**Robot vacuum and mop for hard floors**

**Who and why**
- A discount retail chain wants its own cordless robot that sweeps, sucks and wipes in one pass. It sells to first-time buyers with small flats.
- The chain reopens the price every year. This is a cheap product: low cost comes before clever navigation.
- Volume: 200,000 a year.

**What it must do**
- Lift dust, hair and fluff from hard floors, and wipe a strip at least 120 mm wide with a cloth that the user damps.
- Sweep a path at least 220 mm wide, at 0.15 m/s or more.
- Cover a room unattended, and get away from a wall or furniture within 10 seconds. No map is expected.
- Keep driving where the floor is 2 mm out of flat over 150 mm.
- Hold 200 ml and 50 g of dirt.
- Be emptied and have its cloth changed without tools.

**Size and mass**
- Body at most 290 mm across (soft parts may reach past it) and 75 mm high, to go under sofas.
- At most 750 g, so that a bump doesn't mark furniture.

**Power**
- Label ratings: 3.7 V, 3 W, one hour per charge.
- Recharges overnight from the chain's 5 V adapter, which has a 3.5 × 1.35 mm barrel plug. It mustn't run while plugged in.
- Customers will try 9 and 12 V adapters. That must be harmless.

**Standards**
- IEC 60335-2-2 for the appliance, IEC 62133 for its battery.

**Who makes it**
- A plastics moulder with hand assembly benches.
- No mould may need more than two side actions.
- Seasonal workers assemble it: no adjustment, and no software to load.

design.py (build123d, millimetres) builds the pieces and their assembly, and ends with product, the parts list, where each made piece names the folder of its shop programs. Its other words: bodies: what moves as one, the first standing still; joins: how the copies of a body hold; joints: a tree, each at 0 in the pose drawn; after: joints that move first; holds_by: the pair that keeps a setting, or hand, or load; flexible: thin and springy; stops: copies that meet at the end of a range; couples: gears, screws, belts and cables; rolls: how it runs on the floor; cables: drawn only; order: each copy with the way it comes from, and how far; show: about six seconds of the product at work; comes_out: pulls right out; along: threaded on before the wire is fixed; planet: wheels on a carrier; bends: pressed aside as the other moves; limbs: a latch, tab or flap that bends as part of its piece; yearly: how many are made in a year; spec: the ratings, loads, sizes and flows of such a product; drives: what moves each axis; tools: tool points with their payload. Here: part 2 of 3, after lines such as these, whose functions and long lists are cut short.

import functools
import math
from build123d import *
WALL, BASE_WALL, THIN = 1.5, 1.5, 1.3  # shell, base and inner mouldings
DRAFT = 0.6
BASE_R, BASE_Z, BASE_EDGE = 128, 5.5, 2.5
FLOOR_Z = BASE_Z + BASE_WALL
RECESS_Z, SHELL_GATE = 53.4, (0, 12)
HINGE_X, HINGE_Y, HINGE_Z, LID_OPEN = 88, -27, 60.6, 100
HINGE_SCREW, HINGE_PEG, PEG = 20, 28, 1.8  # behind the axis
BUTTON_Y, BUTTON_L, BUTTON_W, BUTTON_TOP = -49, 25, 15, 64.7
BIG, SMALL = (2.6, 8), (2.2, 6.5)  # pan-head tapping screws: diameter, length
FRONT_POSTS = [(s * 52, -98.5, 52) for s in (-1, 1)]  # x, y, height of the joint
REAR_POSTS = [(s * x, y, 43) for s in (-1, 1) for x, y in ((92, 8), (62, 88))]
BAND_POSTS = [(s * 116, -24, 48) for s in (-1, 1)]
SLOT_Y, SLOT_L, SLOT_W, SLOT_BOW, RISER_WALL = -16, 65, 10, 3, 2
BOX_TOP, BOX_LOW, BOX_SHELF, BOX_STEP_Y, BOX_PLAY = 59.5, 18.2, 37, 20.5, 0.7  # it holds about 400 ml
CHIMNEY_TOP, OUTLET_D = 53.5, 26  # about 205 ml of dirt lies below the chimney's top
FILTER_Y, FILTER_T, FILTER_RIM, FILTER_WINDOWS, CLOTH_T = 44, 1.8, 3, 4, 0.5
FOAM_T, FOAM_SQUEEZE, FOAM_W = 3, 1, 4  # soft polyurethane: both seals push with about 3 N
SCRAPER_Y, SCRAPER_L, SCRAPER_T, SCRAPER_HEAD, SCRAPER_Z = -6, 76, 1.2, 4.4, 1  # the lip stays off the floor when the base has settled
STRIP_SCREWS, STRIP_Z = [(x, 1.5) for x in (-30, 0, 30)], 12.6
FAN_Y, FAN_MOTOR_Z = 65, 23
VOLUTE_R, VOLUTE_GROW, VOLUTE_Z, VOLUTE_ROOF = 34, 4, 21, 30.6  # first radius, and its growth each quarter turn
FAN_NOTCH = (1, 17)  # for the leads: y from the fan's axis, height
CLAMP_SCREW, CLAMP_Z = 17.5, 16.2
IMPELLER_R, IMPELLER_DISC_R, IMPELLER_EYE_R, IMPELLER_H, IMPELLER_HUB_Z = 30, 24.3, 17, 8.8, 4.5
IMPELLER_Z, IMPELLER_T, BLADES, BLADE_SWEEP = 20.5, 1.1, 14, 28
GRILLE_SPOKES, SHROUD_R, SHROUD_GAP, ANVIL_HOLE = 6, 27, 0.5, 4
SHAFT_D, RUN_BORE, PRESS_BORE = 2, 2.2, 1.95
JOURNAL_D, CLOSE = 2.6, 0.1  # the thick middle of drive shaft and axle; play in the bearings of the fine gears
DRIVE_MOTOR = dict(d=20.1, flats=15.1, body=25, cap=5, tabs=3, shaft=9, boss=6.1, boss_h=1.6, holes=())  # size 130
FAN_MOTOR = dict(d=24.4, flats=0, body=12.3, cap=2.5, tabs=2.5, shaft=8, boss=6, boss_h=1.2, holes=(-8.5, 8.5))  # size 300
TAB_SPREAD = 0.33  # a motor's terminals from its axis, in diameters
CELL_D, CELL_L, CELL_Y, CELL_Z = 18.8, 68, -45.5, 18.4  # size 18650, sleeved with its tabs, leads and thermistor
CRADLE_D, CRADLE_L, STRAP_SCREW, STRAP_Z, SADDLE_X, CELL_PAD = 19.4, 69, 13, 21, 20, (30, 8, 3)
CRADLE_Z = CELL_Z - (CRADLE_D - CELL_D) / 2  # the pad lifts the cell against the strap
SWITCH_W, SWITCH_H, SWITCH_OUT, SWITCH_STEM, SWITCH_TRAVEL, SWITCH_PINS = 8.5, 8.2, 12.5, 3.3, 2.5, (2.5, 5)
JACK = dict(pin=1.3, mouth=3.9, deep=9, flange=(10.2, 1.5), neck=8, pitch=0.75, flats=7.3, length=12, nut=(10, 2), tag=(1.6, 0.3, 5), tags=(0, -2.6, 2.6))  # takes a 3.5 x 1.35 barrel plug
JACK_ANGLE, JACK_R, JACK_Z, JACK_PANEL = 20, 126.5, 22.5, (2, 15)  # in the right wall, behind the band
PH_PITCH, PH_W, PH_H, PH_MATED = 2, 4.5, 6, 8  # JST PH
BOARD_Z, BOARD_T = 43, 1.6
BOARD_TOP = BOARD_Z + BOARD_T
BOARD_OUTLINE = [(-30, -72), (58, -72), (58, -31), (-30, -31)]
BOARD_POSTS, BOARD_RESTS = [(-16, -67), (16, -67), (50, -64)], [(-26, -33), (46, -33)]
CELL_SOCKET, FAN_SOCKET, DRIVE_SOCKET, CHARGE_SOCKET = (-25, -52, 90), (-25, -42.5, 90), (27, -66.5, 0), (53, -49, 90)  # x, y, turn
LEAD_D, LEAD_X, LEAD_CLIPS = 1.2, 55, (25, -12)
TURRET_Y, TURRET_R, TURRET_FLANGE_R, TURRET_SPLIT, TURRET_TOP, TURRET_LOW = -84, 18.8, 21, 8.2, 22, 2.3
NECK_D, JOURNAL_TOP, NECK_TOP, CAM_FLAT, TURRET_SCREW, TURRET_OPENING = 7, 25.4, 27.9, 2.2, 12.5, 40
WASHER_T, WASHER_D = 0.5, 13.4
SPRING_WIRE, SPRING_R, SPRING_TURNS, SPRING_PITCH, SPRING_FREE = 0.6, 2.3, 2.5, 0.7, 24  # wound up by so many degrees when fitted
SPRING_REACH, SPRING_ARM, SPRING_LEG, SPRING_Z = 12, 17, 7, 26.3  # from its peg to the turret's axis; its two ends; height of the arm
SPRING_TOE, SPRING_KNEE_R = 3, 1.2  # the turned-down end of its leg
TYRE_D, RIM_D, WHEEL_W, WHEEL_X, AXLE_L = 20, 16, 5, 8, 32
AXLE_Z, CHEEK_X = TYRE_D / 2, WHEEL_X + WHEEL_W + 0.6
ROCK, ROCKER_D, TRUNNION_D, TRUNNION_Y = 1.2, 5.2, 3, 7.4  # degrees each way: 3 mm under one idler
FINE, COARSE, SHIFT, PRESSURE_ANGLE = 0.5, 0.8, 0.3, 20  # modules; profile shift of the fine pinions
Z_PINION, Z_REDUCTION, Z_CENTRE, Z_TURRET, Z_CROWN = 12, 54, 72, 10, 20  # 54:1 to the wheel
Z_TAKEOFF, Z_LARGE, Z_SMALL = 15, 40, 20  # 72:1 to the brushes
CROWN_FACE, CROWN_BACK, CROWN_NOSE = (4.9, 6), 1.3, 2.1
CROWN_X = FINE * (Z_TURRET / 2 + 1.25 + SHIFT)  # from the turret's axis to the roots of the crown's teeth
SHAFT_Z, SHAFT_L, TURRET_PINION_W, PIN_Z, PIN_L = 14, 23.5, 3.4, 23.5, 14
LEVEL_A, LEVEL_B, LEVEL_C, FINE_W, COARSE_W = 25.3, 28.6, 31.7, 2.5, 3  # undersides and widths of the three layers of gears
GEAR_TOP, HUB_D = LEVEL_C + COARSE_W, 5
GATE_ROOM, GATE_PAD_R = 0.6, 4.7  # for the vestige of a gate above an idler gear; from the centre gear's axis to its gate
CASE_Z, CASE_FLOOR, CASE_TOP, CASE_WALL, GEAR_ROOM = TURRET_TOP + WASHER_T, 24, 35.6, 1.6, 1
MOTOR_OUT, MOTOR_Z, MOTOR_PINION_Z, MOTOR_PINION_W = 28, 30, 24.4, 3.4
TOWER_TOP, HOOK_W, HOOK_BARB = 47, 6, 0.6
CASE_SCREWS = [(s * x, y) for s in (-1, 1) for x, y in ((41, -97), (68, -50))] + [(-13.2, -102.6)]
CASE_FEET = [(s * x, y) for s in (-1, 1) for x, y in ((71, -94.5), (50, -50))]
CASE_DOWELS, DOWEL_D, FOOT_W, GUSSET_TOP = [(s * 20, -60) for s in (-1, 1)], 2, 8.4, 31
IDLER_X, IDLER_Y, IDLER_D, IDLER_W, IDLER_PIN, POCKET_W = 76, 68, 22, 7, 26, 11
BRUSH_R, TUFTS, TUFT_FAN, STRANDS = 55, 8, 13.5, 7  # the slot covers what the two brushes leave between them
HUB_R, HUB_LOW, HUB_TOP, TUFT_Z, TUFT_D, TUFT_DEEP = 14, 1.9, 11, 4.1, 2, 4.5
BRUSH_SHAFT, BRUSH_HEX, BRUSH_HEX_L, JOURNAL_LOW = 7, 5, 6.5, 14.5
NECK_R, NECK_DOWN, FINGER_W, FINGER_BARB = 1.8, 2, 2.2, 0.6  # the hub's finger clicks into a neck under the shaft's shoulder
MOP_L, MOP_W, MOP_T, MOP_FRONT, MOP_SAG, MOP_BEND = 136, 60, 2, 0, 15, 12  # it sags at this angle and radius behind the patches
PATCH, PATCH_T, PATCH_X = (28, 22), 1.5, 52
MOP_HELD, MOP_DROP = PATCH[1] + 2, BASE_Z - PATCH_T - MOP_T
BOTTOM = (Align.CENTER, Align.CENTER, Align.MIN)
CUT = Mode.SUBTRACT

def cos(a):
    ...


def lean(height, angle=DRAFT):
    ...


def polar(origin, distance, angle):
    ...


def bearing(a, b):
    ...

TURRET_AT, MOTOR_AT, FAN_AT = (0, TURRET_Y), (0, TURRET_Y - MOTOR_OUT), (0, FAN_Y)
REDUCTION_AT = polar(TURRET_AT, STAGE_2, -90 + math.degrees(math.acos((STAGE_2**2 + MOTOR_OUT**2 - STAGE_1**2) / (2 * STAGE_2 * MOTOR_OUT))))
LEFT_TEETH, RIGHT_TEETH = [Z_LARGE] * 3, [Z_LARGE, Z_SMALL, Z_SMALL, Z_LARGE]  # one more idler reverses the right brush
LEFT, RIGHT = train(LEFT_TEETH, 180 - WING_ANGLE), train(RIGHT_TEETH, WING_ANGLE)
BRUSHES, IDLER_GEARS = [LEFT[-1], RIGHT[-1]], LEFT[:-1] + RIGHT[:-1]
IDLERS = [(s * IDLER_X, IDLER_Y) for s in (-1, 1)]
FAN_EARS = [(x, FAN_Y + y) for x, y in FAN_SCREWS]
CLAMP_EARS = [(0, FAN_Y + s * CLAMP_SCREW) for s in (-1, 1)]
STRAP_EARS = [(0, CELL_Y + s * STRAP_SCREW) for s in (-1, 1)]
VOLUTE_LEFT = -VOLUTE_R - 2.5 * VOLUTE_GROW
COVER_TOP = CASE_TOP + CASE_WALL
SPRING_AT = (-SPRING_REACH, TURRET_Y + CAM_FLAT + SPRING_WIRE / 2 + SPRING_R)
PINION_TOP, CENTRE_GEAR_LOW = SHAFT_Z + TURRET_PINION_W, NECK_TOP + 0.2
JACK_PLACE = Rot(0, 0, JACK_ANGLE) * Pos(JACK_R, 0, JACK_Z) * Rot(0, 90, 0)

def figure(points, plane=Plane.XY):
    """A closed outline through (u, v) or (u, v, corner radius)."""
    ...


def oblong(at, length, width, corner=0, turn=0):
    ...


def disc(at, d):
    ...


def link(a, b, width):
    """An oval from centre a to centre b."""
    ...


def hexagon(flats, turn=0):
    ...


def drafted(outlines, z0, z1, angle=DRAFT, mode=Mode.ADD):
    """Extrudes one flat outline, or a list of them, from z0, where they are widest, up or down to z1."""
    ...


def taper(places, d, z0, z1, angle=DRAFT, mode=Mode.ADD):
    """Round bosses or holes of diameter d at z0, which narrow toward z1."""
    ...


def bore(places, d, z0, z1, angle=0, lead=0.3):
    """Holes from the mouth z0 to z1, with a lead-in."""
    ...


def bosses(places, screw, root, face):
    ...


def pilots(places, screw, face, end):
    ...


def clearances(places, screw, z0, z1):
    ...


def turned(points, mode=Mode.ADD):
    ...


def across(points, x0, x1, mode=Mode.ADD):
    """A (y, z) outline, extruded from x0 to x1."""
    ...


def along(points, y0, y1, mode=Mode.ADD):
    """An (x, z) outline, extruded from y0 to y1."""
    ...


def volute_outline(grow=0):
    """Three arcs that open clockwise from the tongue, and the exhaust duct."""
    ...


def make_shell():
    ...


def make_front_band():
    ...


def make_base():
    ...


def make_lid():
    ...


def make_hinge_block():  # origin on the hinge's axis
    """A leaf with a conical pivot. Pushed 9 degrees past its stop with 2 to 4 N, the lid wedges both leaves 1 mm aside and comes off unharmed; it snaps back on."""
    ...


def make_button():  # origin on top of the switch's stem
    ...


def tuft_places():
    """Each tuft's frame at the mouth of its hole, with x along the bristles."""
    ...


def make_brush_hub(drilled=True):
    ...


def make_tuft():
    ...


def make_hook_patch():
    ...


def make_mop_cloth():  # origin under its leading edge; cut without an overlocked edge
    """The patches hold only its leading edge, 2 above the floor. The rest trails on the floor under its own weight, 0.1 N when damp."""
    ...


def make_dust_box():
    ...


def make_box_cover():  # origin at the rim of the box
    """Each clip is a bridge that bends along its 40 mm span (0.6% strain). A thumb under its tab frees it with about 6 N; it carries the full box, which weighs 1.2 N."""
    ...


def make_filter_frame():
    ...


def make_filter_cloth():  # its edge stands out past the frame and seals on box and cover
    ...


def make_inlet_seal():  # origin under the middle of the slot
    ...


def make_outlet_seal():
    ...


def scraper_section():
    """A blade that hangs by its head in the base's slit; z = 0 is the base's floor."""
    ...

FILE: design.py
def make_scraper():
    with BuildPart() as scraper:
        across(scraper_section(), -SCRAPER_L / 2, SCRAPER_L / 2)
    return scraper.part


def make_clamp_strip():  # origin above the scraper, on the bosses
    holes = [(x, y - SCRAPER_Y) for x, y in STRIP_SCREWS]
    with BuildPart() as strip:
        drafted(oblong((0, 4.8), SCRAPER_L, 12, 1.5), 0, WALL, 1)
        drafted(oblong((0, 0), SCRAPER_L - 3, WALL), 0, FLOOR_Z + SCRAPER_T - 0.2 - STRIP_Z, 1)  # the foot squeezes the scraper's head
        clearances(holes, SMALL, 0, WALL)
    return strip.part


def impeller_shutoff(grow=0):
    """The section of the cone between the impeller's disc and its ring."""
    return [(0, 0), (IMPELLER_DISC_R + grow, 0), (IMPELLER_DISC_R + 1 + grow, IMPELLER_H - IMPELLER_T), (IMPELLER_DISC_R + 1 + grow, IMPELLER_H), (0, IMPELLER_H)]


def impeller_underside():
    return [(HUB_D / 2, IMPELLER_HUB_Z + 0.4), (IMPELLER_EYE_R - 2.5, IMPELLER_HUB_Z + 0.4), (IMPELLER_DISC_R - 1.3, 0)]


def make_impeller():  # it turns clockwise, seen from above, and the blades trail
    hub_top, ring = FAN_MOTOR_Z + FAN_MOTOR["shaft"] - IMPELLER_Z, IMPELLER_H - IMPELLER_T
    path = [polar((0, 0), IMPELLER_EYE_R + (IMPELLER_R - 0.8 - IMPELLER_EYE_R) * f, BLADE_SWEEP * f**0.9) for f in (0, 0.5, 1)]

    def blade(width):
        with BuildSketch() as section:
            SlotArc(Edge.make_three_point_arc(*path), width)
        return section.sketch

    with BuildPart() as impeller:
        # each blade stands on the disc inside the cone, and hangs from the ring outside it
        cone = turned(impeller_shutoff(), Mode.PRIVATE)
        standing = (drafted(blade(1.4), 0, IMPELLER_H, 1, Mode.PRIVATE) & cone) - turned([(0, 0), (0, IMPELLER_HUB_Z + 1), (IMPELLER_EYE_R - 2.5, IMPELLER_HUB_Z + 1), (IMPELLER_DISC_R - 1, 0.4), (IMPELLER_DISC_R - 1, 0)], Mode.PRIVATE)
        hanging = drafted(blade(1.1), ring + 0.4, 0, 1, Mode.PRIVATE) - turned(impeller_shutoff(-0.4), Mode.PRIVATE)
        turned([(0, IMPELLER_HUB_Z), (HUB_D / 2, IMPELLER_HUB_Z), *impeller_underside(), (IMPELLER_DISC_R, 0), (IMPELLER_DISC_R + IMPELLER_T / ring, IMPELLER_T), (IMPELLER_DISC_R - 1, IMPELLER_T),
                (IMPELLER_EYE_R - 2.2, IMPELLER_HUB_Z + 0.4 + IMPELLER_T), (HUB_D / 2 + 0.3, IMPELLER_HUB_Z + 0.4 + IMPELLER_T), (HUB_D / 2 - 0.3, hub_top + IMPELLER_T), (0, hub_top + IMPELLER_T)])
        with PolarLocations(0, BLADES):
            add(standing + hanging)
        turned([(IMPELLER_DISC_R + 1, ring), (IMPELLER_R, ring), (IMPELLER_R, IMPELLER_H), (IMPELLER_DISC_R + 1, IMPELLER_H)])
        bore([(0, 0)], PRESS_BORE, IMPELLER_HUB_Z, hub_top)  # blind: the shaft's end stops the press
    return impeller.part


def make_fan_cover():
    collar_top, roof, lip_low, flange = BOX_SHELF - FOAM_T + FOAM_SQUEEZE, VOLUTE_ROOF + THIN, VOLUTE_Z - 1.2, VOLUTE_Z + WALL
    with BuildPart() as room:
        drafted(volute_outline(), VOLUTE_Z, VOLUTE_ROOF, 2)
        fillet(room.edges().group_by(Axis.Z)[-1], 3)
    with BuildPart() as cover:
        drafted(volute_outline(THIN), VOLUTE_Z, roof, 2)
        fillet(cover.edges().group_by(Axis.Z)[-1], 3 + THIN)
        # a flange with four ears, and a lip that goes over the base's wall
        drafted(volute_outline(WALL + 1.3), lip_low, flange, 0)
        drafted([link(at, polar(at, 4, bearing(at, FAN_AT)), 6.4) for at in FAN_EARS], VOLUTE_Z, flange, 0)
        drafted(volute_outline(WALL + 0.2), lip_low, VOLUTE_Z, 5, CUT)
        add(room.part, mode=CUT)
        clearances(FAN_EARS, BIG, VOLUTE_Z, flange)
        # a rib close above the impeller's ring keeps the air from running back to the inlet
        shroud_low = IMPELLER_Z + IMPELLER_H + SHROUD_GAP
        taper([FAN_AT], 2 * (SHROUD_R + THIN), VOLUTE_ROOF, shroud_low, 3)
        taper([FAN_AT], 2 * SHROUD_R, shroud_low, VOLUTE_ROOF, 3, CUT)
        # inlet collar with its grille
        taper([FAN_AT], OUTLET_D + 6.4, roof - 0.2, collar_top, 3)
        taper([FAN_AT], OUTLET_D + 2.6, VOLUTE_ROOF, collar_top - THIN, 3, CUT)
        with BuildSketch(Plane.XY.offset(collar_top)), Locations(FAN_AT):
            Circle(OUTLET_D / 2)
            Circle(3.5, mode=CUT)
            with PolarLocations(OUTLET_D / 4, GRILLE_SPOKES):
                Rectangle(OUTLET_D / 2 + 1, 1.3, mode=CUT)
        extrude(amount=-THIN, mode=CUT)
    return cover.part


def make_motor_clamp():  # origin on the fan motor's front face
    low, ears = CLAMP_Z - FAN_MOTOR_Z, [(0, s * CLAMP_SCREW) for s in (-1, 1)]
    with BuildPart() as clamp:
        taper([(0, 0)], FAN_MOTOR["d"] + 3, low, THIN, 1)
        fillet(clamp.edges().group_by(Axis.Z)[-1], 1)
        drafted(link(*ears, 6), low, low + THIN, 0)
        taper([(0, 0)], FAN_MOTOR["d"] + 0.45, low, 0, 1, CUT)
        bore([(0, 0)], FAN_MOTOR["boss"] + 0.15, 0, THIN)
        taper([(0, y) for y in FAN_MOTOR["holes"]], PEG, 0, -1.5, 3)  # these pegs keep the motor from turning
        clearances(ears, SMALL, low, low + THIN)
    return clamp.part


def make_cell_strap():  # origin on the cradle's axis
    low, top, ears = STRAP_Z - CRADLE_Z, CRADLE_D / 2 + WALL, [(0, s * STRAP_SCREW) for s in (-1, 1)]
    with BuildPart() as strap:
        drafted(oblong((0, 0), 14, CRADLE_D + 1.6), low, top, 1)
        Cylinder(top - 0.05, 20, rotation=(0, 90, 0), mode=Mode.INTERSECT)
        drafted(link(*ears, 6.2), low, low + WALL, 0)
        Cylinder(CRADLE_D / 2, 20, rotation=(0, 90, 0), mode=CUT)
        clearances(ears, BIG, low, low + WALL)
    return strap.part


def make_cell_pad():  # presses the cell against its strap
    with BuildPart() as pad:
        extrude(oblong((0, 0), *CELL_PAD[:2], 1), CELL_PAD[2])
    return pad.part


# ================================================================ gears
def gear_outline(module, teeth, shift=0):
    """Involute teeth, thinned by a tenth of the module for backlash; one tooth points along x."""
    pitch, involute = module * teeth / 2, lambda a: math.tan(a) - a
    base, root, tip = pitch * cos(PRESSURE_ANGLE), pitch - module * (1.25 - shift), pitch + module * (1 + shift - (0.15 if shift > 0 else 0))
    half = module * (math.pi / 2 + 2 * shift * math.tan(math.radians(PRESSURE_ANGLE)) - 0.1) / (2 * pitch) + involute(math.radians(PRESSURE_ANGLE))
    start = base if base > root + 0.1 else root
    radii = (start, (start + tip) / 2, tip)
    flank = lambda r, side, middle: polar((0, 0), r, middle + side * math.degrees(half - involute(math.acos(min(base / r, 1)))))
    edges = []
    for k in range(teeth):
        a, b = 360 * k / teeth, 360 * (k + 1) / teeth
        edges += [Edge.make_three_point_arc(*[flank(r, side, a) for r in radii]) for side in (-1, 1)]
        gap = [flank(start, 1, a), *([flank(root, 1, a), flank(root, -1, b)] if root < start else []), flank(start, -1, b)]
        edges += [Edge.make_line(p, q) for p, q in [(flank(tip, -1, a), flank(tip, 1, a)), *zip(gap, gap[1:])]]
    return Face(Wire(edges))


def teeth(module, count, z0, z1, shift=0):
    extrude(Pos(0, 0, z0) * gear_outline(module, count, shift), z1 - z0, dir=(0, 0, 1))


def web(module, count, z0, z1, hub):
    """Cores a wheel from both sides, between its hub and its rim."""
    rim, deep = module * (count / 2 - 1.25) - 1.3, (z1 - z0 - THIN) / 2
    for face, floor in ((z0, z0 + deep), (z1, z1 - deep)):
        turned([(hub / 2, face), (hub / 2 + 0.1, floor), (rim - 0.1, floor), (rim, face)], CUT)


def make_motor_pinion():
    with BuildPart() as pinion:
        teeth(FINE, Z_PINION, 0, MOTOR_PINION_W, SHIFT)
        bore([(0, 0)], PRESS_BORE, MOTOR_PINION_W, 0)
    return pinion.part


def make_reduction_gear():
    top = LEVEL_C - 0.1 - LEVEL_A
    with BuildPart() as gear:
        teeth(FINE, Z_REDUCTION, 0, FINE_W, -SHIFT)
        web(FINE, Z_REDUCTION, 0, FINE_W, 7.8)
        teeth(FINE, Z_PINION, FINE_W, top, SHIFT)
        bore([(0, 0)], SHAFT_D + CLOSE, 0, top)
    return gear.part


def make_centre_gear():
    low, top = CENTRE_GEAR_LOW - LEVEL_B, GEAR_TOP - LEVEL_B
    with BuildPart() as gear:
        teeth(FINE, Z_CENTRE, 0, FINE_W, -SHIFT)
        web(FINE, Z_CENTRE, 0, FINE_W, 14.4)
        teeth(COARSE, Z_TAKEOFF, FINE_W, top)
        turned([(HUB_D / 2 + 0.1, top), (HUB_D / 2 + 0.15, FINE_W), (3.7, FINE_W), (3.75, top)], CUT)
        taper([(0, 0)], HUB_D + 0.4, 0, low, 1)
        turned([(HUB_D / 2 + 0.2, 0), (HUB_D / 2 + 0.3, 1.2), (5.9, 1.2), (6, 0)], CUT)
        drafted(link((GATE_PAD_R, 0), (GATE_PAD_R + 0.9, 0), 1.6), FINE_W - THIN, low, 2)  # takes the gate, clear of the turret's neck
        bore([(0, 0)], PRESS_BORE, low, top, lead=0.2)
    return gear.part


def make_turret_pinion():
    with BuildPart() as pinion:
        teeth(FINE, Z_TURRET, 0, TURRET_PINION_W, SHIFT)
        bore([(0, 0)], PRESS_BORE, TURRET_PINION_W, 0, lead=0.2)
    return pinion.part


def idler_gear(count):
    with BuildPart() as gear:
        teeth(COARSE, count, 0, COARSE_W)
        web(COARSE, count, 0, COARSE_W, HUB_D)
        bore([(0, 0)], RUN_BORE, 0, COARSE_W)
    return gear.part


def make_large_idler_gear():
    return idler_gear(Z_LARGE)


def make_small_idler_gear():
    return idler_gear(Z_SMALL)


def make_brush_gear():  # with its hollow shaft, and the hexagon that takes the brush
    shoulder = HUB_TOP - LEVEL_C
    tip = shoulder - BRUSH_HEX_L
    with BuildPart() as gear:
        teeth(COARSE, Z_LARGE, 0, COARSE_W)
        web(COARSE, Z_LARGE, 0, COARSE_W, BRUSH_SHAFT + 2.6)
        taper([(0, 0)], BRUSH_SHAFT, 0, shoulder, 0.5)
        drafted(hexagon(BRUSH_HEX), shoulder, tip)
        chamfer(gear.edges().group_by(Axis.Z)[0], 0.4)
        turned([(NECK_R + grow, shoulder - NECK_DOWN + s * (0.3 + grow)) for grow, s in ((1.3, 1), (0, 1), (0, -1), (1.3, -1))], CUT)
        taper([(0, 0)], BRUSH_SHAFT - 2.6, COARSE_W, shoulder + WALL, mode=CUT)
        taper([(0, 0)], 1.8, tip, shoulder - NECK_DOWN - 1.6, mode=CUT)
    return gear.part


def crown_tooth(radius):
    """A crown tooth's section at this radius: the rack that rolls on the turret pinion there. z = 0 is the root."""
    pitch, scale = FINE * Z_TURRET / 2, radius / (FINE * Z_CROWN / 2)
    angle, usual = math.acos(cos(PRESSURE_ANGLE) / scale), math.radians(PRESSURE_ANGLE)
    mate = 2 * pitch * scale * (FINE * (math.pi / 2 + 2 * SHIFT * math.tan(usual) - 0.1) / (2 * pitch) + math.tan(usual) - usual - math.tan(angle) + angle)
    step = math.pi * FINE * scale
    half = lambda z: min((step - mate - 0.1 * FINE) / 2 + (CROWN_X - z - pitch * scale) * math.tan(angle), 0.45 * step)
    return Wire.make_polygon([(radius, s * half(z), z) for s, z in ((-1, -0.05), (1, -0.05), (1, 2.1 * FINE), (-1, 2.1 * FINE))])


def make_crown_gear():  # teeth toward +z; its hub sets the wheel behind it
    nose, back = CROWN_X - CROWN_NOSE, CROWN_X - WHEEL_X
    with BuildPart() as gear:
        taper([(0, 0)], 2 * CROWN_FACE[1] + 0.3, 0, -CROWN_BACK, 0)
        with PolarLocations(0, Z_CROWN):
            add(Solid.make_loft([crown_tooth(r) for r in CROWN_FACE], True))
        taper([(0, 0)], 4.4, 0, nose, 1)
        taper([(0, 0)], HUB_D, -CROWN_BACK, back, 1)
        bore([(0, 0)], PRESS_BORE, nose, back, lead=0.2)
    return gear.part


def stepped(length, low, high):
    """The half section of a shaft whose journal runs from low to high. What is pressed on its ends stops on the journal's shoulders."""
    r, edge = SHAFT_D / 2, 0.2
    return [(0, 0), (r - edge, 0), (r, edge), (r, low), (JOURNAL_D / 2, low), (JOURNAL_D / 2, high), (r, high), (r, length - edge), (r - edge, length), (0, length)]


def drive_shaft_section():
    return stepped(SHAFT_L, PINION_TOP - SHAFT_Z, CENTRE_GEAR_LOW - SHAFT_Z)


def axle_section():
    return stepped(AXLE_L, AXLE_L / 2 - WHEEL_X, AXLE_L / 2 + CROWN_NOSE)


def make_drive_shaft():  # knurled under both gears, and drawn plain
    with BuildPart() as shaft:
        turned(drive_shaft_section())
    return shaft.part


def make_axle():  # knurled under the crown gear and both wheels, and drawn plain
    with BuildPart() as axle:
        turned(axle_section())
    return axle.part


# ================================================================ turret, wheels and gear case
def make_rocker():  # origin where its trunnions cross the axle, which lies along z
    """The axle's bearing. It rocks on two trunnions midway between the wheels, so that both tyres carry the same load on an uneven floor."""
    ends = (0.1 - WHEEL_X, CROWN_NOSE - 0.1)
    with BuildPart() as rocker:
        for end in ends:
            taper([(0, 0)], ROCKER_D, 0, end, 1)
        with BuildPart(mode=Mode.PRIVATE) as trunnions:
            Cylinder(TRUNNION_D / 2, 2 * TRUNNION_Y + WALL + 0.6, rotation=(90, 0, 0))
            chamfer(trunnions.edges().filter_by(GeomType.CIRCLE), 0.3)
        add(trunnions.part)
        bore([(0, 0)], JOURNAL_D + CLOSE, *ends)
    return rocker.part


def make_centring_spring():  # origin on the axis of its coils, at the height of its arm
    """A torsion spring whose arm lies on the flat of the turret's neck with 1.4 N. The end of its leg is turned down along a post, so it cannot jump off."""
    with BuildPart() as spring:
        with BuildLine() as path:
            coils = Edge.make_helix(SPRING_PITCH, SPRING_PITCH * SPRING_TURNS, SPRING_R, lefthand=True).rotate(Axis.Z, -90)
            Line(coils @ 0 + (SPRING_ARM, 0, 0), coils @ 0)
            add(coils)
            knee = coils @ 1 + (SPRING_LEG, 0, 0)
            FilletPolyline(coils @ 1, knee, knee - (0, 0, SPRING_TOE), radius=SPRING_KNEE_R)
        with BuildSketch(Plane(coils @ 0 + (SPRING_ARM, 0, 0), z_dir=(-1, 0, 0))):
            Circle(SPRING_WIRE / 2)
        sweep(path=path.line)
    return spring.part


def make_drive_wheel():  # z = 0 is its inner face
    r, middle, hub = RIM_D / 2, WHEEL_W / 2, HUB_D / 2
    with BuildPart() as wheel:
        turned([(0, 0), (hub - 0.1, 0), (hub, middle - 0.7), (r - 1.3, middle - 0.7), (r - 1.2, 0), (r, 0), (r, middle - 0.8), (r + 0.6, middle - 0.5), (r + 0.6, middle + 0.5), (r, middle + 0.8), (r, WHEEL_W),
                (r - 1.2, WHEEL_W), (r - 1.3, middle + 0.7), (hub, middle + 0.7), (hub - 0.1, WHEEL_W + 0.2), (0, WHEEL_W + 0.2)])
        bore([(0, 0)], PRESS_BORE, 0, WHEEL_W + 0.2, lead=0.2)
    return wheel.part


def make_tyre():  # stretched over the wheel's bead
    r, middle = RIM_D / 2 - 0.1, WHEEL_W / 2
    with BuildPart() as tyre:
        turned([(r, 0.1), (TYRE_D / 2, 0.1, 0.8), (TYRE_D / 2, WHEEL_W - 0.1, 0.8), (r, WHEEL_W - 0.1), (r, middle + 0.85), (r + 0.7, middle + 0.5), (r + 0.7, middle - 0.5), (r, middle - 0.85)])
    return tyre.part


def make_idler_wheel():  # origin in its middle
    r, w, hub = IDLER_D / 2, IDLER_W / 2, POCKET_W / 2 - 0.5
    half = [(0, hub), (2.3, hub), (2.4, 0.7), (r - 1.6, 0.7), (r - 1.5, w), (r - 0.15, w, 1)]
    with BuildPart() as wheel:
        turned(half + [(r, 0)] + [(p[0], -p[1], *p[2:]) for p in half[::-1]])
        bore([(0, 0)], RUN_BORE, hub, -hub)
    return wheel.part


def rock_play():
    """How far an end of the axle rises or falls in its slot."""
    return lean(CHEEK_X + WALL - 0.1, ROCK)


def fork(width, top):
    """The section of a slot in a rib of the turret, open downward with a lead-in."""
    half = [(width / 2 + 0.3, TURRET_SPLIT), (width / 2, TURRET_SPLIT + 0.5), (width / 2, top)]
    return half + [(-u, z) for u, z in half[::-1]]


def make_turret():  # origin on its axis, at the floor
    roof, screws, shaft_low, boss = TURRET_TOP - THIN + 0.1, [(0, s * TURRET_SCREW) for s in (-1, 1)], PINION_TOP + 0.2, JOURNAL_D / 2 + WALL
    with BuildPart() as turret:
        turned([(TURRET_R - THIN, TURRET_SPLIT), (TURRET_FLANGE_R, TURRET_SPLIT), (TURRET_FLANGE_R, TURRET_SPLIT + 1.2), (TURRET_R, TURRET_SPLIT + 1.2), (TURRET_R - 0.15, TURRET_TOP, 0.8),
                (NECK_D / 2, TURRET_TOP), (NECK_D / 2 - 0.05, NECK_TOP - 0.4), (NECK_D / 2 - 0.45, NECK_TOP), (0, NECK_TOP), (0, shaft_low), (boss, shaft_low), (boss + 0.05, roof), (TURRET_R - THIN - 0.15, roof)])
        bore([(0, 0)], JOURNAL_D + CLOSE, shaft_low, NECK_TOP)
        # centring cam: the spring lies on this flat when the wheels point straight ahead, and draws them there from 50 degrees to either side
        drafted(oblong((0, CAM_FLAT + 1), NECK_D, 2), NECK_TOP, JOURNAL_TOP + 0.2, 0, CUT)
        # two ribs carry the rocker's trunnions
        drafted([oblong((0, s * TRUNNION_Y), TRUNNION_D + 3.4, WALL) for s in (-1, 1)], roof + 0.2, TURRET_SPLIT, 0.5)
        along(fork(TRUNNION_D + CLOSE, AXLE_Z + TRUNNION_D / 2), -TRUNNION_Y - 1, TRUNNION_Y + 1, CUT)
        # two cheeks, whose slots steer the axle, end its rocking and take a knock
        cheeks = [drafted(oblong((s * (CHEEK_X + 0.65), 0), WALL, 2 * TURRET_R), roof + 0.2, TURRET_SPLIT, 0.5, Mode.PRIVATE) for s in (-1, 1)]
        add([cheek & Solid.make_cylinder(TURRET_R - 0.7, TURRET_TOP) for cheek in cheeks])
        across(fork(SHAFT_D + CLOSE, AXLE_Z + SHAFT_D / 2 + rock_play()), -CHEEK_X - 2, CHEEK_X + 2, CUT)
        bosses(screws, SMALL, roof, TURRET_SPLIT)
        pilots(screws, SMALL, TURRET_SPLIT, roof - 1)
    return turret.part


def make_turret_cover():  # origin as for the turret
    floor, screws, seat = TURRET_LOW + 1.2, [(0, s * TURRET_SCREW) for s in (-1, 1)], TURRET_SPLIT - THIN
    inner = TURRET_R - THIN - 0.15
    with BuildPart() as cover:
        turned([(0, TURRET_LOW), (TURRET_R - 0.6, TURRET_LOW, 1.5), (TURRET_R - 0.2, TURRET_SPLIT), (inner, TURRET_SPLIT), (inner - 0.1, TURRET_SPLIT + 1), (inner - 1, TURRET_SPLIT + 1), (inner - 1.1, floor), (0, floor)])
        drafted([oblong((s * (CHEEK_X + 0.65), 0), WALL + 0.6, 2 * TURRET_R) for s in (-1, 1)], TURRET_SPLIT + 1, TURRET_SPLIT, 0, CUT)  # the spigot clears the cheeks
        # tongues that shut the slots of axle and trunnions
        drafted([oblong((s * (CHEEK_X + 0.7), 0), 1.2, 1.9) for s in (-1, 1)], floor, AXLE_Z - SHAFT_D / 2 - rock_play() - 0.1)
        drafted([oblong((0, s * (TRUNNION_Y - 0.3)), TRUNNION_D - 0.2, 1.2) for s in (-1, 1)], floor, AXLE_Z - TRUNNION_D / 2 - 0.1)
        drafted([link(at, (0, at[1] * 1.1), 7.2) for at in screws], floor, TURRET_SPLIT)
        taper(screws, 4.8, TURRET_LOW, seat, 1, CUT)
        clearances(screws, SMALL, seat, TURRET_SPLIT)
        drafted([oblong((s * (WHEEL_X + WHEEL_W / 2), 0), WHEEL_W + 0.9, 16.6) for s in (-1, 1)], TURRET_LOW, floor, 0, CUT)
    return cover.part


def make_thrust_washer():  # small, and greased with silicone like the gears and journals: the turret turns with under 2 mN m
    with BuildPart() as washer:
        with BuildSketch():
            Circle(WASHER_D / 2)
            Circle(NECK_D / 2 + 0.1, mode=CUT)
        extrude(amount=WASHER_T)
    return washer.part


def case_lobes(grow):
    """Outlines round the gears and the motor, which together make the gear case."""
    room = lambda module, count: module * (count + 2) + 2 * (GEAR_ROOM + grow)
    return [link(polar(TURRET_AT, 8, bearing(TURRET_AT, brush)), brush, room(COARSE, Z_LARGE)) for brush in BRUSHES] + [
        disc(TURRET_AT, room(FINE, Z_CENTRE) + 1.2), disc(REDUCTION_AT, room(FINE, Z_REDUCTION)),
        oblong((0, MOTOR_AT[1] + 5.5), DRIVE_MOTOR["d"] + 1 + 2 * grow, DRIVE_MOTOR["flats"] + 12 + 2 * grow, 4 + grow)]


def motor_outline(motor, grow=0, at=(0, 0)):
    with BuildSketch() as sketch:
        with Locations(at):
            Circle(motor["d"] / 2 + grow)
            if motor["flats"]:
                Rectangle(2 * motor["d"], motor["flats"] + 2 * grow, mode=Mode.INTERSECT)
    return sketch.sketch


def case_ears(places, width):
    """Ears that reach from these places to the nearer train of gears."""
    near = lambda at: min([*LEFT, *RIGHT, MOTOR_AT], key=lambda axis: math.dist(axis, at))
    return [link(at, polar(at, 9, bearing(at, near(at))), width) for at in places]


def make_gear_case():
    housing_low, journal = TURRET_SPLIT + 1.6, BRUSH_SHAFT + 0.25
    with BuildPart() as cradle:  # the motor stands on a ledge, clear of its pinion and of the reduction gear
        x, y = DRIVE_MOTOR["d"] / 2 + THIN, MOTOR_AT[1] - DRIVE_MOTOR["flats"] / 2 - THIN
        drafted(figure([(-x, y, 4.7), (x, y, 4.7), (x, MOTOR_AT[1] + 5.5), (-x, MOTOR_AT[1] + 5.5)]), CASE_FLOOR, CASE_TOP - 1)
        drafted(motor_outline(DRIVE_MOTOR, 0.15, MOTOR_AT), CASE_TOP - 1, MOTOR_Z, mode=CUT)
        drafted(motor_outline(DRIVE_MOTOR, -1.2, MOTOR_AT), MOTOR_Z, CASE_FLOOR, mode=CUT)
        taper([REDUCTION_AT], FINE * (Z_REDUCTION + 2) + 1.6, CASE_TOP, CASE_FLOOR, mode=CUT)
    with BuildPart() as case:
        # the four feet are troughs, whose sides carry the load on the turret into the wall
        drafted(case_ears(CASE_FEET, FOOT_W), CASE_Z, GUSSET_TOP)
        drafted(case_ears(CASE_FEET, FOOT_W - 2 * THIN), GUSSET_TOP, CASE_FLOOR, mode=CUT)
        drafted(case_lobes(CASE_WALL), CASE_Z, CASE_TOP)
        drafted(case_ears(CASE_SCREWS, 6), CASE_Z, CASE_FLOOR, 0)
        bosses(CASE_SCREWS, SMALL, CASE_FLOOR, CASE_TOP)
        # two dowels locate the cover, and with it the upper bearings
        taper(CASE_DOWELS, DOWEL_D + 1.4, CASE_Z, CASE_TOP)
        taper(CASE_DOWELS, DOWEL_D, CASE_TOP, COVER_TOP + 0.4, 2)
        drafted(case_lobes(0.1), CASE_TOP, CASE_FLOOR, mode=CUT)
        add(cradle.part)
        taper([MOTOR_AT], SHAFT_D + 1, CASE_Z, CASE_FLOOR, 0, CUT)
        pilots(CASE_SCREWS, SMALL, CASE_TOP, CASE_FLOOR)
        clearances(CASE_FEET, BIG, CASE_Z, CASE_FLOOR)
        # round housing of the turret, and the journal of its neck
        taper([TURRET_AT], 2 * TURRET_FLANGE_R - 0.2, CASE_Z, housing_low)
        bore([TURRET_AT], 2 * TURRET_R + 1, housing_low, CASE_Z, DRAFT, 0.4)
        taper([TURRET_AT], NECK_D + 3, CASE_FLOOR, JOURNAL_TOP)
        bore([TURRET_AT], NECK_D + CLOSE, CASE_Z, JOURNAL_TOP, 0.5)
        # seat and peg of the centring spring, and the post behind its leg; the centre gear keeps it on
        spring_top = LEVEL_B - 0.2
        taper([SPRING_AT], 2 * SPRING_R + SPRING_WIRE, CASE_FLOOR, SPRING_Z - SPRING_WIRE / 2)
        taper([SPRING_AT], 2 * SPRING_R - SPRING_WIRE - 0.3, CASE_FLOOR, spring_top, 1)
        drafted(oblong((SPRING_AT[0] + SPRING_LEG, SPRING_AT[1] + SPRING_R + SPRING_WIRE / 2 + 1), 2, 2), CASE_FLOOR, spring_top)
        # pedestals of the pins, journals of the brush shafts
        taper(IDLER_GEARS, HUB_D, CASE_FLOOR, LEVEL_C - 0.1)
        bore(IDLER_GEARS, SHAFT_D + 0.15, LEVEL_C - 0.1, PIN_Z, 0.55)
        taper([REDUCTION_AT], HUB_D, CASE_FLOOR, LEVEL_A - 0.1)
        bore([REDUCTION_AT], SHAFT_D + 0.04, LEVEL_A - 0.1, PIN_Z, lead=0.2)
        taper(BRUSHES, journal + 2.8, CASE_FLOOR, LEVEL_C - 0.1)
        taper(BRUSHES, journal + 2.6, CASE_Z, JOURNAL_LOW)
        bore(BRUSHES, journal, LEVEL_C - 0.1, JOURNAL_LOW, 0.5)
    return case.part


def motor_way():
    """The room for the drive motor in the cover's tower, up to the hooks."""
    return drafted(motor_outline(DRIVE_MOTOR, 0.35, MOTOR_AT), CASE_TOP, MOTOR_Z + DRIVE_MOTOR["body"] + 0.05, mode=Mode.PRIVATE)

def make_gear_cover():
    rear, pins, pin_top = MOTOR_Z + DRIVE_MOTOR["body"] + 0.05, [*IDLER_GEARS, REDUCTION_AT, TURRET_AT], PIN_Z + PIN_L + 0.2
    flat = DRIVE_MOTOR["flats"] / 2
    hook = [(flat, COVER_TOP), (flat + THIN + 0.35, COVER_TOP), (flat + THIN + 0.1, rear + 1.8), (flat + 0.2, rear + 1.8), (flat - HOOK_BARB, rear + 0.4), (flat - HOOK_BARB, rear - 1), (flat, rear - 1)]
    with BuildPart() as cover:
        drafted(case_lobes(CASE_WALL - 0.1) + case_ears(CASE_SCREWS, 6) + [disc(at, DOWEL_D + 3.2) for at in CASE_DOWELS], CASE_TOP, COVER_TOP, 0)
        clearances(CASE_SCREWS, SMALL, CASE_TOP, COVER_TOP)
        bore(CASE_DOWELS, DOWEL_D + CLOSE, CASE_TOP, COVER_TOP)
        # the motor goes into the open tower last, with its pinion, leads and plug on; two hooks hold it down, and the air reaches its can
        drafted(motor_outline(DRIVE_MOTOR, THIN + 0.35, MOTOR_AT), COVER_TOP, TOWER_TOP)
        drafted(motor_outline(DRIVE_MOTOR, 0.7, MOTOR_AT), TOWER_TOP, TOWER_TOP - 0.7, 45, CUT)
        drafted(oblong(MOTOR_AT, HOOK_W + 3, 2 * DRIVE_MOTOR["d"]), TOWER_TOP, COVER_TOP, 1, CUT)
        for s in (-1, 1):
            arm = across([(MOTOR_AT[1] + s * y, z) for y, z in hook], -HOOK_W, HOOK_W, Mode.PRIVATE)
            add(arm & drafted(oblong(MOTOR_AT, HOOK_W, 2 * DRIVE_MOTOR["d"]), COVER_TOP, rear + 2, mode=Mode.PRIVATE))
        add(motor_way(), mode=CUT)
        # seats of the pins and of the drive shaft, and pads that keep the gears down
        taper(pins, HUB_D, COVER_TOP, pin_top + 1.1, 2)
        taper(IDLER_GEARS, HUB_D, CASE_TOP, GEAR_TOP + GATE_ROOM, 2)
        taper([TURRET_AT], HUB_D, CASE_TOP, GEAR_TOP + 0.2, 2)
        taper([REDUCTION_AT], HUB_D, CASE_TOP, LEVEL_C + 0.1)
        taper(BRUSHES, BRUSH_SHAFT + 1, CASE_TOP, GEAR_TOP + 0.2, 2)
        bore(IDLER_GEARS, RUN_BORE, GEAR_TOP + GATE_ROOM, pin_top)
        bore([TURRET_AT], SHAFT_D + CLOSE, GEAR_TOP + 0.2, pin_top)
        bore([REDUCTION_AT], SHAFT_D + CLOSE + 0.02, LEVEL_C + 0.1, pin_top, 0.55)
        bosses(BOARD_POSTS, SMALL, COVER_TOP, BOARD_Z)
        pilots(BOARD_POSTS, SMALL, BOARD_Z, COVER_TOP)
    return cover.part


# ================================================================ board and bought parts
def socket_pins(socket, poles):
    x, y, turn = socket
    return [polar((x, y), (k - (poles - 1) / 2) * PH_PITCH, turn) for k in range(poles)]


def switch_pins():
    return [(i * SWITCH_PINS[0], BUTTON_Y + s * SWITCH_PINS[1] / 2) for s in (-1, 1) for i in (-1, 0, 1)]


def make_board():
    with BuildPart() as board:
        extrude(figure([(*p, 1.5) for p in BOARD_OUTLINE]), BOARD_T, dir=(0, 0, 1))
        clearances(BOARD_POSTS, SMALL, 0, BOARD_T)
        taper(switch_pins(), 0.9, 0, BOARD_T, 0, CUT)
        taper(socket_pins(CELL_SOCKET, 4) + socket_pins(FAN_SOCKET, 2) + socket_pins(DRIVE_SOCKET, 2) + socket_pins(CHARGE_SOCKET, 3), 0.75, 0, BOARD_T, 0, CUT)
    return board.part


def motor_can(motor):
    """The front face lies on z = 0, and the shaft points to +z."""
    with BuildPart() as can:
        extrude(motor_outline(motor), motor["cap"] - motor["body"])
        fillet(can.faces().sort_by(Axis.Z)[-1].edges(), 0.9)
        drafted(motor_outline(motor, -0.15), motor["cap"] - motor["body"], -motor["body"], 0)  # end cap
        taper([(0, 0)], motor["boss"], -motor["body"] - motor["tabs"] / 2, motor["boss_h"], 0)
        taper([(0, 0)], SHAFT_D + 0.04, -motor["body"] - motor["tabs"] / 2, motor["boss_h"], 0, CUT)
        drafted([oblong((s * TAB_SPREAD * motor["d"], 0), 0.4, 2) for s in (-1, 1)], -motor["body"], -motor["body"] - motor["tabs"], 0)
        if motor["holes"]:
            taper([(x, 0) for x in motor["holes"]], 2, 0, -3, 0, CUT)
    return can.part


def motor_shaft(motor):  # its end is knurled to 2.15, and drawn plain
    with BuildPart() as shaft:
        taper([(0, 0)], SHAFT_D, -motor["body"] - motor["tabs"] / 2, motor["shaft"], 0)
        chamfer(shaft.edges().group_by(Axis.Z)[-1], 0.2)
    return shaft.part


def make_drive_motor():
    return motor_can(DRIVE_MOTOR)


def make_drive_motor_shaft():
    return motor_shaft(DRIVE_MOTOR)


def make_fan_motor():
    return motor_can(FAN_MOTOR)


def make_fan_motor_shaft():
    return motor_shaft(FAN_MOTOR)


def make_cell():  # its four leads leave the sleeve at z = 0
    with BuildPart() as cell:
        Cylinder(CELL_D / 2, CELL_L, align=BOTTOM)
        fillet(cell.edges().filter_by(GeomType.CIRCLE), 0.6)
    return cell.part


def make_switch():
    with BuildPart() as body:
        Box(SWITCH_W, SWITCH_W, SWITCH_H, align=BOTTOM)
        chamfer(body.faces().sort_by(Axis.Z)[-1].edges(), 0.3)
        drafted(oblong((0, 0), SWITCH_STEM + 0.2, SWITCH_STEM + 0.2), SWITCH_H, SWITCH_H - 0.7, 0, CUT)
        drafted(oblong((0, 0), SWITCH_STEM + 1.2, SWITCH_STEM + 1.2), SWITCH_H - 0.7, SWITCH_H - 1.75 - SWITCH_TRAVEL, 0, CUT)
        drafted([oblong((x, y - BUTTON_Y), 0.6, 0.3) for x, y in switch_pins()], 0, -3.5, 0)
    return body.part


def make_switch_stem():
    with BuildPart() as stem:
        drafted(oblong((0, 0), SWITCH_STEM + 1, SWITCH_STEM + 1), SWITCH_H - 1.75, SWITCH_H - 0.75, 0)
        drafted(oblong((0, 0), SWITCH_STEM, SWITCH_STEM), SWITCH_H - 0.75, SWITCH_OUT, 0)
        chamfer(stem.faces().sort_by(Axis.Z)[-1].edges(), 0.3)
    return stem.part


def make_charging_socket():  # its flange seats on z = 0, and the plug enters from +z
    with BuildPart() as jack:
        taper([(0, 0)], JACK["neck"], 0, -JACK["length"], 0)
        Box(JACK["neck"], JACK["flats"], 2 * JACK["length"], mode=Mode.INTERSECT)
        taper([(0, 0)], JACK["flange"][0], 0, JACK["flange"][1], 0)
        chamfer(jack.edges().group_by(Axis.Z)[-1], 0.5)
        bore([(0, 0)], JACK["mouth"], JACK["flange"][1], JACK["flange"][1] - JACK["deep"])
    return jack.part


def make_socket_contacts():  # tags of the centre pin, the sleeve, and the switch that meets the sleeve until a plug enters
    with BuildPart() as contacts:
        taper([(0, 0)], JACK["pin"], JACK["flange"][1] - JACK["deep"], JACK["flange"][1] - 1, 0)
        drafted([oblong((0, y), *JACK["tag"][:2]) for y in JACK["tags"]], -JACK["length"], -JACK["length"] - JACK["tag"][2], 0)
    return contacts.part


def make_socket_nut():
    with BuildPart() as nut:
        drafted(hexagon(JACK["nut"][0], 30), -JACK_PANEL[0], -JACK_PANEL[0] - JACK["nut"][1], 0)
        taper([(0, 0)], JACK["neck"] + 0.04, 0, -JACK["length"], 0, CUT)
    return nut.part


def header(poles):
    length = PH_PITCH * poles + 1.9
    with BuildPart() as socket:
        Box(length, PH_W, PH_H, align=BOTTOM)
        drafted([oblong((0, 0), length - 1, PH_W - 1), oblong((0, -PH_W / 2), 1.2, 2)], PH_H, 1.5, 0, CUT)  # mouth and keyway
        drafted([oblong(at, 0.5, 0.5) for at in socket_pins((0, 0, 0), poles)], 0, -3.4, 0)
    return socket.part


def plug(poles):
    length = PH_PITCH * poles + 1.9
    with BuildPart() as body:
        drafted([oblong((0, 0), length - 0.95, PH_W - 1), oblong((0, 0.75 - PH_W / 2), 1.1, 1.5)], 1.5, PH_H, 0)  # its ends grip in the header
        drafted(oblong((0, 0), length, PH_W), PH_H, PH_MATED, 0)
    return body.part


def make_cell_socket():
    return header(4)


def make_cell_plug():
    return plug(4)


def make_charge_header():
    return header(3)


def make_charge_plug():
    return plug(3)


def make_motor_socket():
    return header(2)


def make_motor_plug():
    return plug(2)


def tapping_screw(size):
    d, length = size
    with BuildPart() as screw:
        turned([(0, -length), (0.1 * d, -length), (d / 2, 0.8 * d - length), (d / 2, 0), (0.95 * d, 0), (0.95 * d, 0.48 * d), (0.63 * d, 0.83 * d), (0, 0.83 * d)])
        drafted([oblong((0, 0), d, 0.22 * d, turn=a) for a in (0, 90)], 0.83 * d, 0.35 * d, 0, CUT)  # cross recess
    return screw.part


def make_screw():
    return tapping_screw(BIG)


def make_small_screw():
    return tapping_screw(SMALL)


def dowel(length):
    with BuildPart() as pin:
        Cylinder(SHAFT_D / 2, length, align=BOTTOM)
        chamfer(pin.edges().filter_by(GeomType.CIRCLE), 0.2)
    return pin.part


def make_gear_pin():
    return dowel(PIN_L)


def make_idler_pin():
    return dowel(IDLER_PIN)


# ================================================================ assembly
def meshed(driver, driver_teeth, driver_turn, at, count):
    """The turn at which a gear's gaps meet the teeth of its driver."""
    way = bearing(driver, at)
    return way + 180 + 180 / count - (driver_turn - way) * driver_teeth / count


def train_places(axes, counts):
    out, last = [], (TURRET_AT, Z_TAKEOFF, 0)
    for at, count in zip(axes, counts):
        last = (at, count, meshed(*last, at, count))
        out.append(Pos(*at, LEVEL_C) * Rot(0, 0, last[2]))
    return out


def on_board(socket):
    return Pos(socket[0], socket[1], BOARD_TOP) * Rot(0, 0, socket[2])


UPSIDE_DOWN = Rot(180, 0, 0)
REDUCTION_TURN = meshed(TURRET_AT, Z_CENTRE, 0, REDUCTION_AT, Z_PINION)
MOTOR_TURN = meshed(REDUCTION_AT, Z_REDUCTION, REDUCTION_TURN, MOTOR_AT, Z_PINION)
LEFT_PLACES, RIGHT_PLACES = train_places(LEFT, LEFT_TEETH), train_places(RIGHT, RIGHT_TEETH)
BRUSH_TURNS = [place.orientation.Z % (360 / Z_LARGE) for place in (LEFT_PLACES[-1], RIGHT_PLACES[-1])]
BRUSH_TURNS = [turn - 360 / Z_LARGE * (back + (turn > 180 / Z_LARGE)) for turn, back in zip(BRUSH_TURNS, (0, 1))]
BRUSH_PLACES = [Pos(*at, LEVEL_C) * Rot(0, 0, turn) for at, turn in zip(BRUSHES, BRUSH_TURNS)]
HUB_PLACES = [place * Pos(0, 0, HUB_LOW - LEVEL_C) for place in BRUSH_PLACES]
WHEEL_PLACES = [Pos(s * WHEEL_X, TURRET_Y, AXLE_Z) * Rot(0, s * 90, 0) * Rot(0, 0, -180 / Z_CROWN) for s in (1, -1)]
FILTER_PLACE = Pos(0, FILTER_Y + FILTER_T, BOX_SHELF + THIN) * Rot(90, 0, 0)

if __name__ == "__main__":
    screw, small_screw, tuft, hub, brush_gear = make_screw(), make_small_screw(), make_tuft(), make_brush_hub(), make_brush_gear()
    large_gear, small_gear, gear_pin, wheel, tyre = make_large_idler_gear(), make_small_idler_gear(), make_gear_pin(), make_drive_wheel(), make_tyre()
    idler, idler_pin, hinge_block, patch = make_idler_wheel(), make_idler_pin(), make_hinge_block(), make_hook_patch()
    motor_socket, motor_plug = make_motor_socket(), make_motor_plug()
    assembly = Compound(children=[
        Location() * make_base(),  # Base-1
        Location() * make_shell(),  # Shell-1
        Location() * make_front_band(),  # Front band-1
        Location() * make_lid(),  # Lid-1
        *[Pos(s * HINGE_X, HINGE_Y, HINGE_Z) * hinge_block for s in (-1, 1)],  # Hinge block
        *[Pos(s * HINGE_X, HINGE_Y + HINGE_SCREW, RECESS_Z - WALL) * UPSIDE_DOWN * small_screw for s in (-1, 1)],  # Small screw
        Pos(0, BUTTON_Y, BOARD_TOP + SWITCH_OUT) * make_button(),  # Button-1
        *[Pos(x, y, z - BASE_WALL) * UPSIDE_DOWN * screw for x, y, z in FRONT_POSTS + REAR_POSTS + BAND_POSTS],  # Screw
        Location() * make_dust_box(),  # Dust box-1
        Pos(0, 0, BOX_TOP) * make_box_cover(),  # Box cover-1
        FILTER_PLACE * make_filter_frame(),  # Filter frame-1
        FILTER_PLACE * Pos(0, 0, FILTER_T) * make_filter_cloth(),  # Filter cloth-1
        Pos(0, SLOT_Y, BOX_LOW - FOAM_T) * make_inlet_seal(),  # Inlet seal-1
        Pos(*FAN_AT, BOX_SHELF - FOAM_T) * make_outlet_seal(),  # Outlet seal-1
        Pos(0, SCRAPER_Y, FLOOR_Z) * make_scraper(),  # Scraper-1
        Pos(0, SCRAPER_Y, STRIP_Z) * make_clamp_strip(),  # Clamp strip-1
        *[Pos(*at, STRIP_Z + WALL) * small_screw for at in STRIP_SCREWS],  # Small screw
        Pos(*FAN_AT, FAN_MOTOR_Z) * Rot(0, 0, 90) * make_fan_motor(),  # Fan motor-1
        Pos(*FAN_AT, FAN_MOTOR_Z) * make_fan_motor_shaft(),  # Fan motor shaft-1
        Pos(*FAN_AT, FAN_MOTOR_Z) * make_motor_clamp(),  # Motor clamp-1
        *[Pos(*at, CLAMP_Z + THIN) * small_screw for at in CLAMP_EARS],  # Small screw
        Pos(*FAN_AT, IMPELLER_Z) * make_impeller(),  # Impeller-1
        Location() * make_fan_cover(),  # Fan cover-1
        *[Pos(*at, VOLUTE_Z + WALL) * screw for at in FAN_EARS],  # Screw
        Pos(0, CELL_Y, FLOOR_Z) * make_cell_pad(),  # Cell pad-1
        Pos(-CELL_L / 2, CELL_Y, CELL_Z) * Rot(0, 90, 0) * make_cell(),  # Cell-1
        Pos(0, CELL_Y, CRADLE_Z) * make_cell_strap(),  # Cell strap-1
        *[Pos(*at, STRAP_Z + WALL) * screw for at in STRAP_EARS],  # Screw
        Location() * make_gear_case(),  # Gear case-1
        Location() * make_gear_cover(),  # Gear cover-1
        *[Pos(*at, COVER_TOP) * small_screw for at in CASE_SCREWS],  # Small screw
        *[Pos(*at, CASE_FLOOR) * screw for at in CASE_FEET],  # Screw
        Pos(*MOTOR_AT, MOTOR_Z) * UPSIDE_DOWN * make_drive_motor(),  # Drive motor-1
        Pos(*MOTOR_AT, MOTOR_Z) * UPSIDE_DOWN * make_drive_motor_shaft(),  # Drive motor shaft-1
        Pos(*MOTOR_AT, MOTOR_PINION_Z) * Rot(0, 0, MOTOR_TURN) * make_motor_pinion(),  # Motor pinion-1
        Pos(*REDUCTION_AT, LEVEL_A) * Rot(0, 0, REDUCTION_TURN) * make_reduction_gear(),  # Reduction gear-1
        Pos(*TURRET_AT, LEVEL_B) * make_centre_gear(),  # Centre gear-1
        Pos(*TURRET_AT, SHAFT_Z) * make_drive_shaft(),  # Drive shaft-1
        Pos(*TURRET_AT, SHAFT_Z) * make_turret_pinion(),  # Turret pinion-1
        *[place * large_gear for place in (*LEFT_PLACES[:2], RIGHT_PLACES[0])],  # Large idler gear
        *[place * small_gear for place in RIGHT_PLACES[1:3]],  # Small idler gear
        *[place * brush_gear for place in BRUSH_PLACES],  # Brush gear
        *[Pos(*at, PIN_Z) * gear_pin for at in (*IDLER_GEARS, REDUCTION_AT)],  # Gear pin
        Pos(*TURRET_AT) * make_turret(),  # Turret-1
        Pos(*TURRET_AT) * make_turret_cover(),  # Turret cover-1
        *[Pos(0, TURRET_Y + s * TURRET_SCREW, TURRET_SPLIT - THIN) * UPSIDE_DOWN * small_screw for s in (-1, 1)],  # Small screw
        Pos(*TURRET_AT, TURRET_TOP) * make_thrust_washer(),  # Thrust washer-1
        Pos(*SPRING_AT, SPRING_Z) * make_centring_spring(),  # Centring spring-1
        Pos(*TURRET_AT, AXLE_Z) * Rot(0, 90, 0) * make_rocker(),  # Rocker-1
        Pos(-AXLE_L / 2, TURRET_Y, AXLE_Z) * Rot(0, 90, 0) * make_axle(),  # Axle-1
        Pos(CROWN_X, TURRET_Y, AXLE_Z) * Rot(0, -90, 0) * Rot(0, 0, 180 / Z_CROWN) * make_crown_gear(),  # Crown gear-1
        *[place * wheel for place in WHEEL_PLACES],  # Drive wheel
        *[place * tyre for place in WHEEL_PLACES],  # Tyre
        *[Pos(*at, IDLER_D / 2) * Rot(0, 90, 0) * idler for at in IDLERS],  # Idler wheel
        *[Pos(x - IDLER_PIN / 2, y, IDLER_D / 2) * Rot(0, 90, 0) * idler_pin for x, y in IDLERS],  # Idler pin
        *[place * hub for place in HUB_PLACES],  # Brush hub
        *[place * hole * tuft for place in HUB_PLACES for hole in tuft_places()[::2]],  # Dark tuft
        *[place * hole * tuft for place in HUB_PLACES for hole in tuft_places()[1::2]],  # Pale tuft
        Pos(0, 0, BOARD_Z) * make_board(),  # Board-1
        *[Pos(*at, BOARD_TOP) * small_screw for at in BOARD_POSTS],  # Small screw
        Pos(0, BUTTON_Y, BOARD_TOP) * make_switch(),  # Switch-1
        Pos(0, BUTTON_Y, BOARD_TOP) * make_switch_stem(),  # Switch stem-1
        JACK_PLACE * make_charging_socket(),  # Charging socket-1
        JACK_PLACE * make_socket_contacts(),  # Socket contacts-1
        JACK_PLACE * make_socket_nut(),  # Socket nut-1
        on_board(CHARGE_SOCKET) * make_charge_header(),  # Charge header-1
        on_board(CHARGE_SOCKET) * make_charge_plug(),  # Charge plug-1
        on_board(CELL_SOCKET) * make_cell_socket(),  # Cell socket-1
        on_board(CELL_SOCKET) * make_cell_plug(),  # Cell plug-1
        *[on_board(at) * motor_socket for at in (DRIVE_SOCKET, FAN_SOCKET)],  # Motor socket
        *[on_board(at) * motor_plug for at in (DRIVE_SOCKET, FAN_SOCKET)],  # Motor plug
        *[Pos(s * PATCH_X, MOP_FRONT + MOP_HELD / 2, BASE_Z - PATCH_T) * patch for s in (-1, 1)],  # Hook patch
        Pos(0, MOP_FRONT, MOP_DROP) * make_mop_cloth(),  # Mop cloth-1
    ])


# ================================================================ product
UP, DOWN, X, Y = [0, 0, 1], [0, 0, -1], [1, 0, 0], [0, 1, 0]
WHITE, GREY, BLACK, NATURAL = "#f4f3f1 plastic", "#97959a plastic", "black plastic", "#ebe7da plastic"
SHAFT_RATIO = Z_REDUCTION * Z_CENTRE / Z_PINION**2
MOTOR_RPM, FAN_RPM = 9500, 7200  # under load
PLUG_Z = BOARD_TOP + PH_MATED


def made(name, material, finish, **more):
    return {name: {"folder": name.lower().replace(" ", "_"), "material": material, "finish": finish, **more}}


def copies(name, first, last):
    return [f"{name}-{k}" for k in range(first, last + 1)]


def tufts(brush):
    """The copies round the first or second brush, dark and pale in turn."""
    return [f"{'Pale' if n % 2 else 'Dark'} tuft-{n // 2 + 1}" for n in range((brush - 1) * TUFTS, brush * TUFTS)]


def put(names, way=UP, travel=70):
    return {"put": names if isinstance(names, list) else [names], "from": way, "travel": travel}


def first(name):
    return {"put": [name]}


def hinge(name, at, axis, on="frame", **more):
    return {"name": name, "type": "hinge", "on": on, "moves": name, "at": list(at), "axis": axis, **more}


def mesh(follows, drive, ratio, follower, driver):
    return {"follows": follows, "drive": drive, "ratio": ratio, "between": [follower, driver]}


def lead(colour, *points):
    return {"d": LEAD_D, "finish": f"{colour} plastic", "through": [["frame", list(at), list(way)] for at, way in points]}


def into_plug(x, y):
    """A lead rises beside the board's left or right edge, and arches down into its plug."""
    s = math.copysign(1, x)
    return ((x + 12 * s, y, PLUG_Z - 2), UP), ((x + 6 * s, y, PLUG_Z + 5.5), (-s, 0, 0)), ((x, y, PLUG_Z), DOWN)


def cell_lead(colour, k):
    y = CELL_Y + (k - 1.5) * PH_PITCH
    return lead(colour, ((-CELL_L / 2, y, CELL_Z), (-1, 0, 0)), ((-CELL_L / 2 - 7, y - 2, CELL_Z + 9), UP), *into_plug(*socket_pins(CELL_SOCKET, 4)[k]))


def fan_lead(colour, k):
    s, low, notch = 2 * k - 1, FLOOR_Z + LEAD_D / 2 + 0.3, FAN_Y + FAN_NOTCH[0]
    gap, (x, y) = s * (LEAD_D / 2 + 0.05), socket_pins(FAN_SOCKET, 2)[1 - k]
    return lead(colour, ((-0.2, FAN_Y + s * TAB_SPREAD * FAN_MOTOR["d"], low + 0.6), (-1, -s * 0.7, 0)), ((-14, FAN_Y + 2 * gap, low + 0.4), (-1, 0, 0)),
                ((VOLUTE_LEFT + 1, notch + gap, FAN_NOTCH[1] + 1.3), (-1, 0, 0)), ((-LEAD_X - 1 - gap, FAN_Y - 11, FAN_NOTCH[1] - 2), (0, -1, -0.4)),
                *[((-LEAD_X - gap, clip, low), (0, -1, 0)) for clip in LEAD_CLIPS], ((8 - LEAD_X - gap, y + 1, CELL_Z + 1), (0.4, -0.3, 1)), *into_plug(x, y))


def charge_lead(colour, k):
    """From the sleeve, centre pin or switch of the charging socket."""
    low, gap, (x, y) = FLOOR_Z + LEAD_D / 2 + 0.3, (k - 1) * (LEAD_D + 0.05), socket_pins(CHARGE_SOCKET, 3)[k]
    tag, inward = JACK_PLACE * Pos(0, sorted(JACK["tags"])[k], 0.5 - JACK["length"] - JACK["tag"][2]), list(-JACK_PLACE.z_axis.direction)
    return lead(colour, (tag.position, inward), ((LEAD_X + 15, LEAD_CLIPS[0] + 11 + gap, low + 2), (-1, 0, -0.1)),
                *[((LEAD_X - gap, clip, low), (0, -1, 0)) for clip in LEAD_CLIPS], ((LEAD_X + 7 - gap, y + 8, CASE_FLOOR), (0.15, -0.2, 1)), *into_plug(x, y))


def drive_lead(k):
    (x, y), tab = socket_pins(DRIVE_SOCKET, 2)[k], MOTOR_Z + DRIVE_MOTOR["body"] + DRIVE_MOTOR["tabs"] - 0.6
    return lead("blue", (((2 * k - 1) * TAB_SPREAD * DRIVE_MOTOR["d"], MOTOR_AT[1] + 1, tab), Y), ((x, y - 6, PLUG_Z + 5.5), Y), ((x, y, PLUG_Z), DOWN))


DRIVE_MOTOR_NAME, FAN_MOTOR_NAME = "small brushed DC motor 130, knurled shaft, 3.7 V, 13000 rpm", "small brushed DC motor 300, knurled shaft, 3.7 V, 10000 rpm, 1.3 W"
SWITCH_NAME, DRIVE_BY = "PCB latching push switch 8.5 x 8.5, self-locking", ["Drive motor-1", "Drive motor shaft-1"]
JACK_NAME = "DC barrel socket, panel 3.5 x 1.35, M8, 12 V 1 A"
GEAR_BODIES = {"left idler gear 1": "Large idler gear-1", "left idler gear 2": "Large idler gear-2",
               "right idler gear 1": "Large idler gear-3", "right idler gear 2": "Small idler gear-1", "right idler gear 3": "Small idler gear-2"}

product = {
    "name": "Robot vacuum and mop, 260 mm",
    "yearly": 200000,
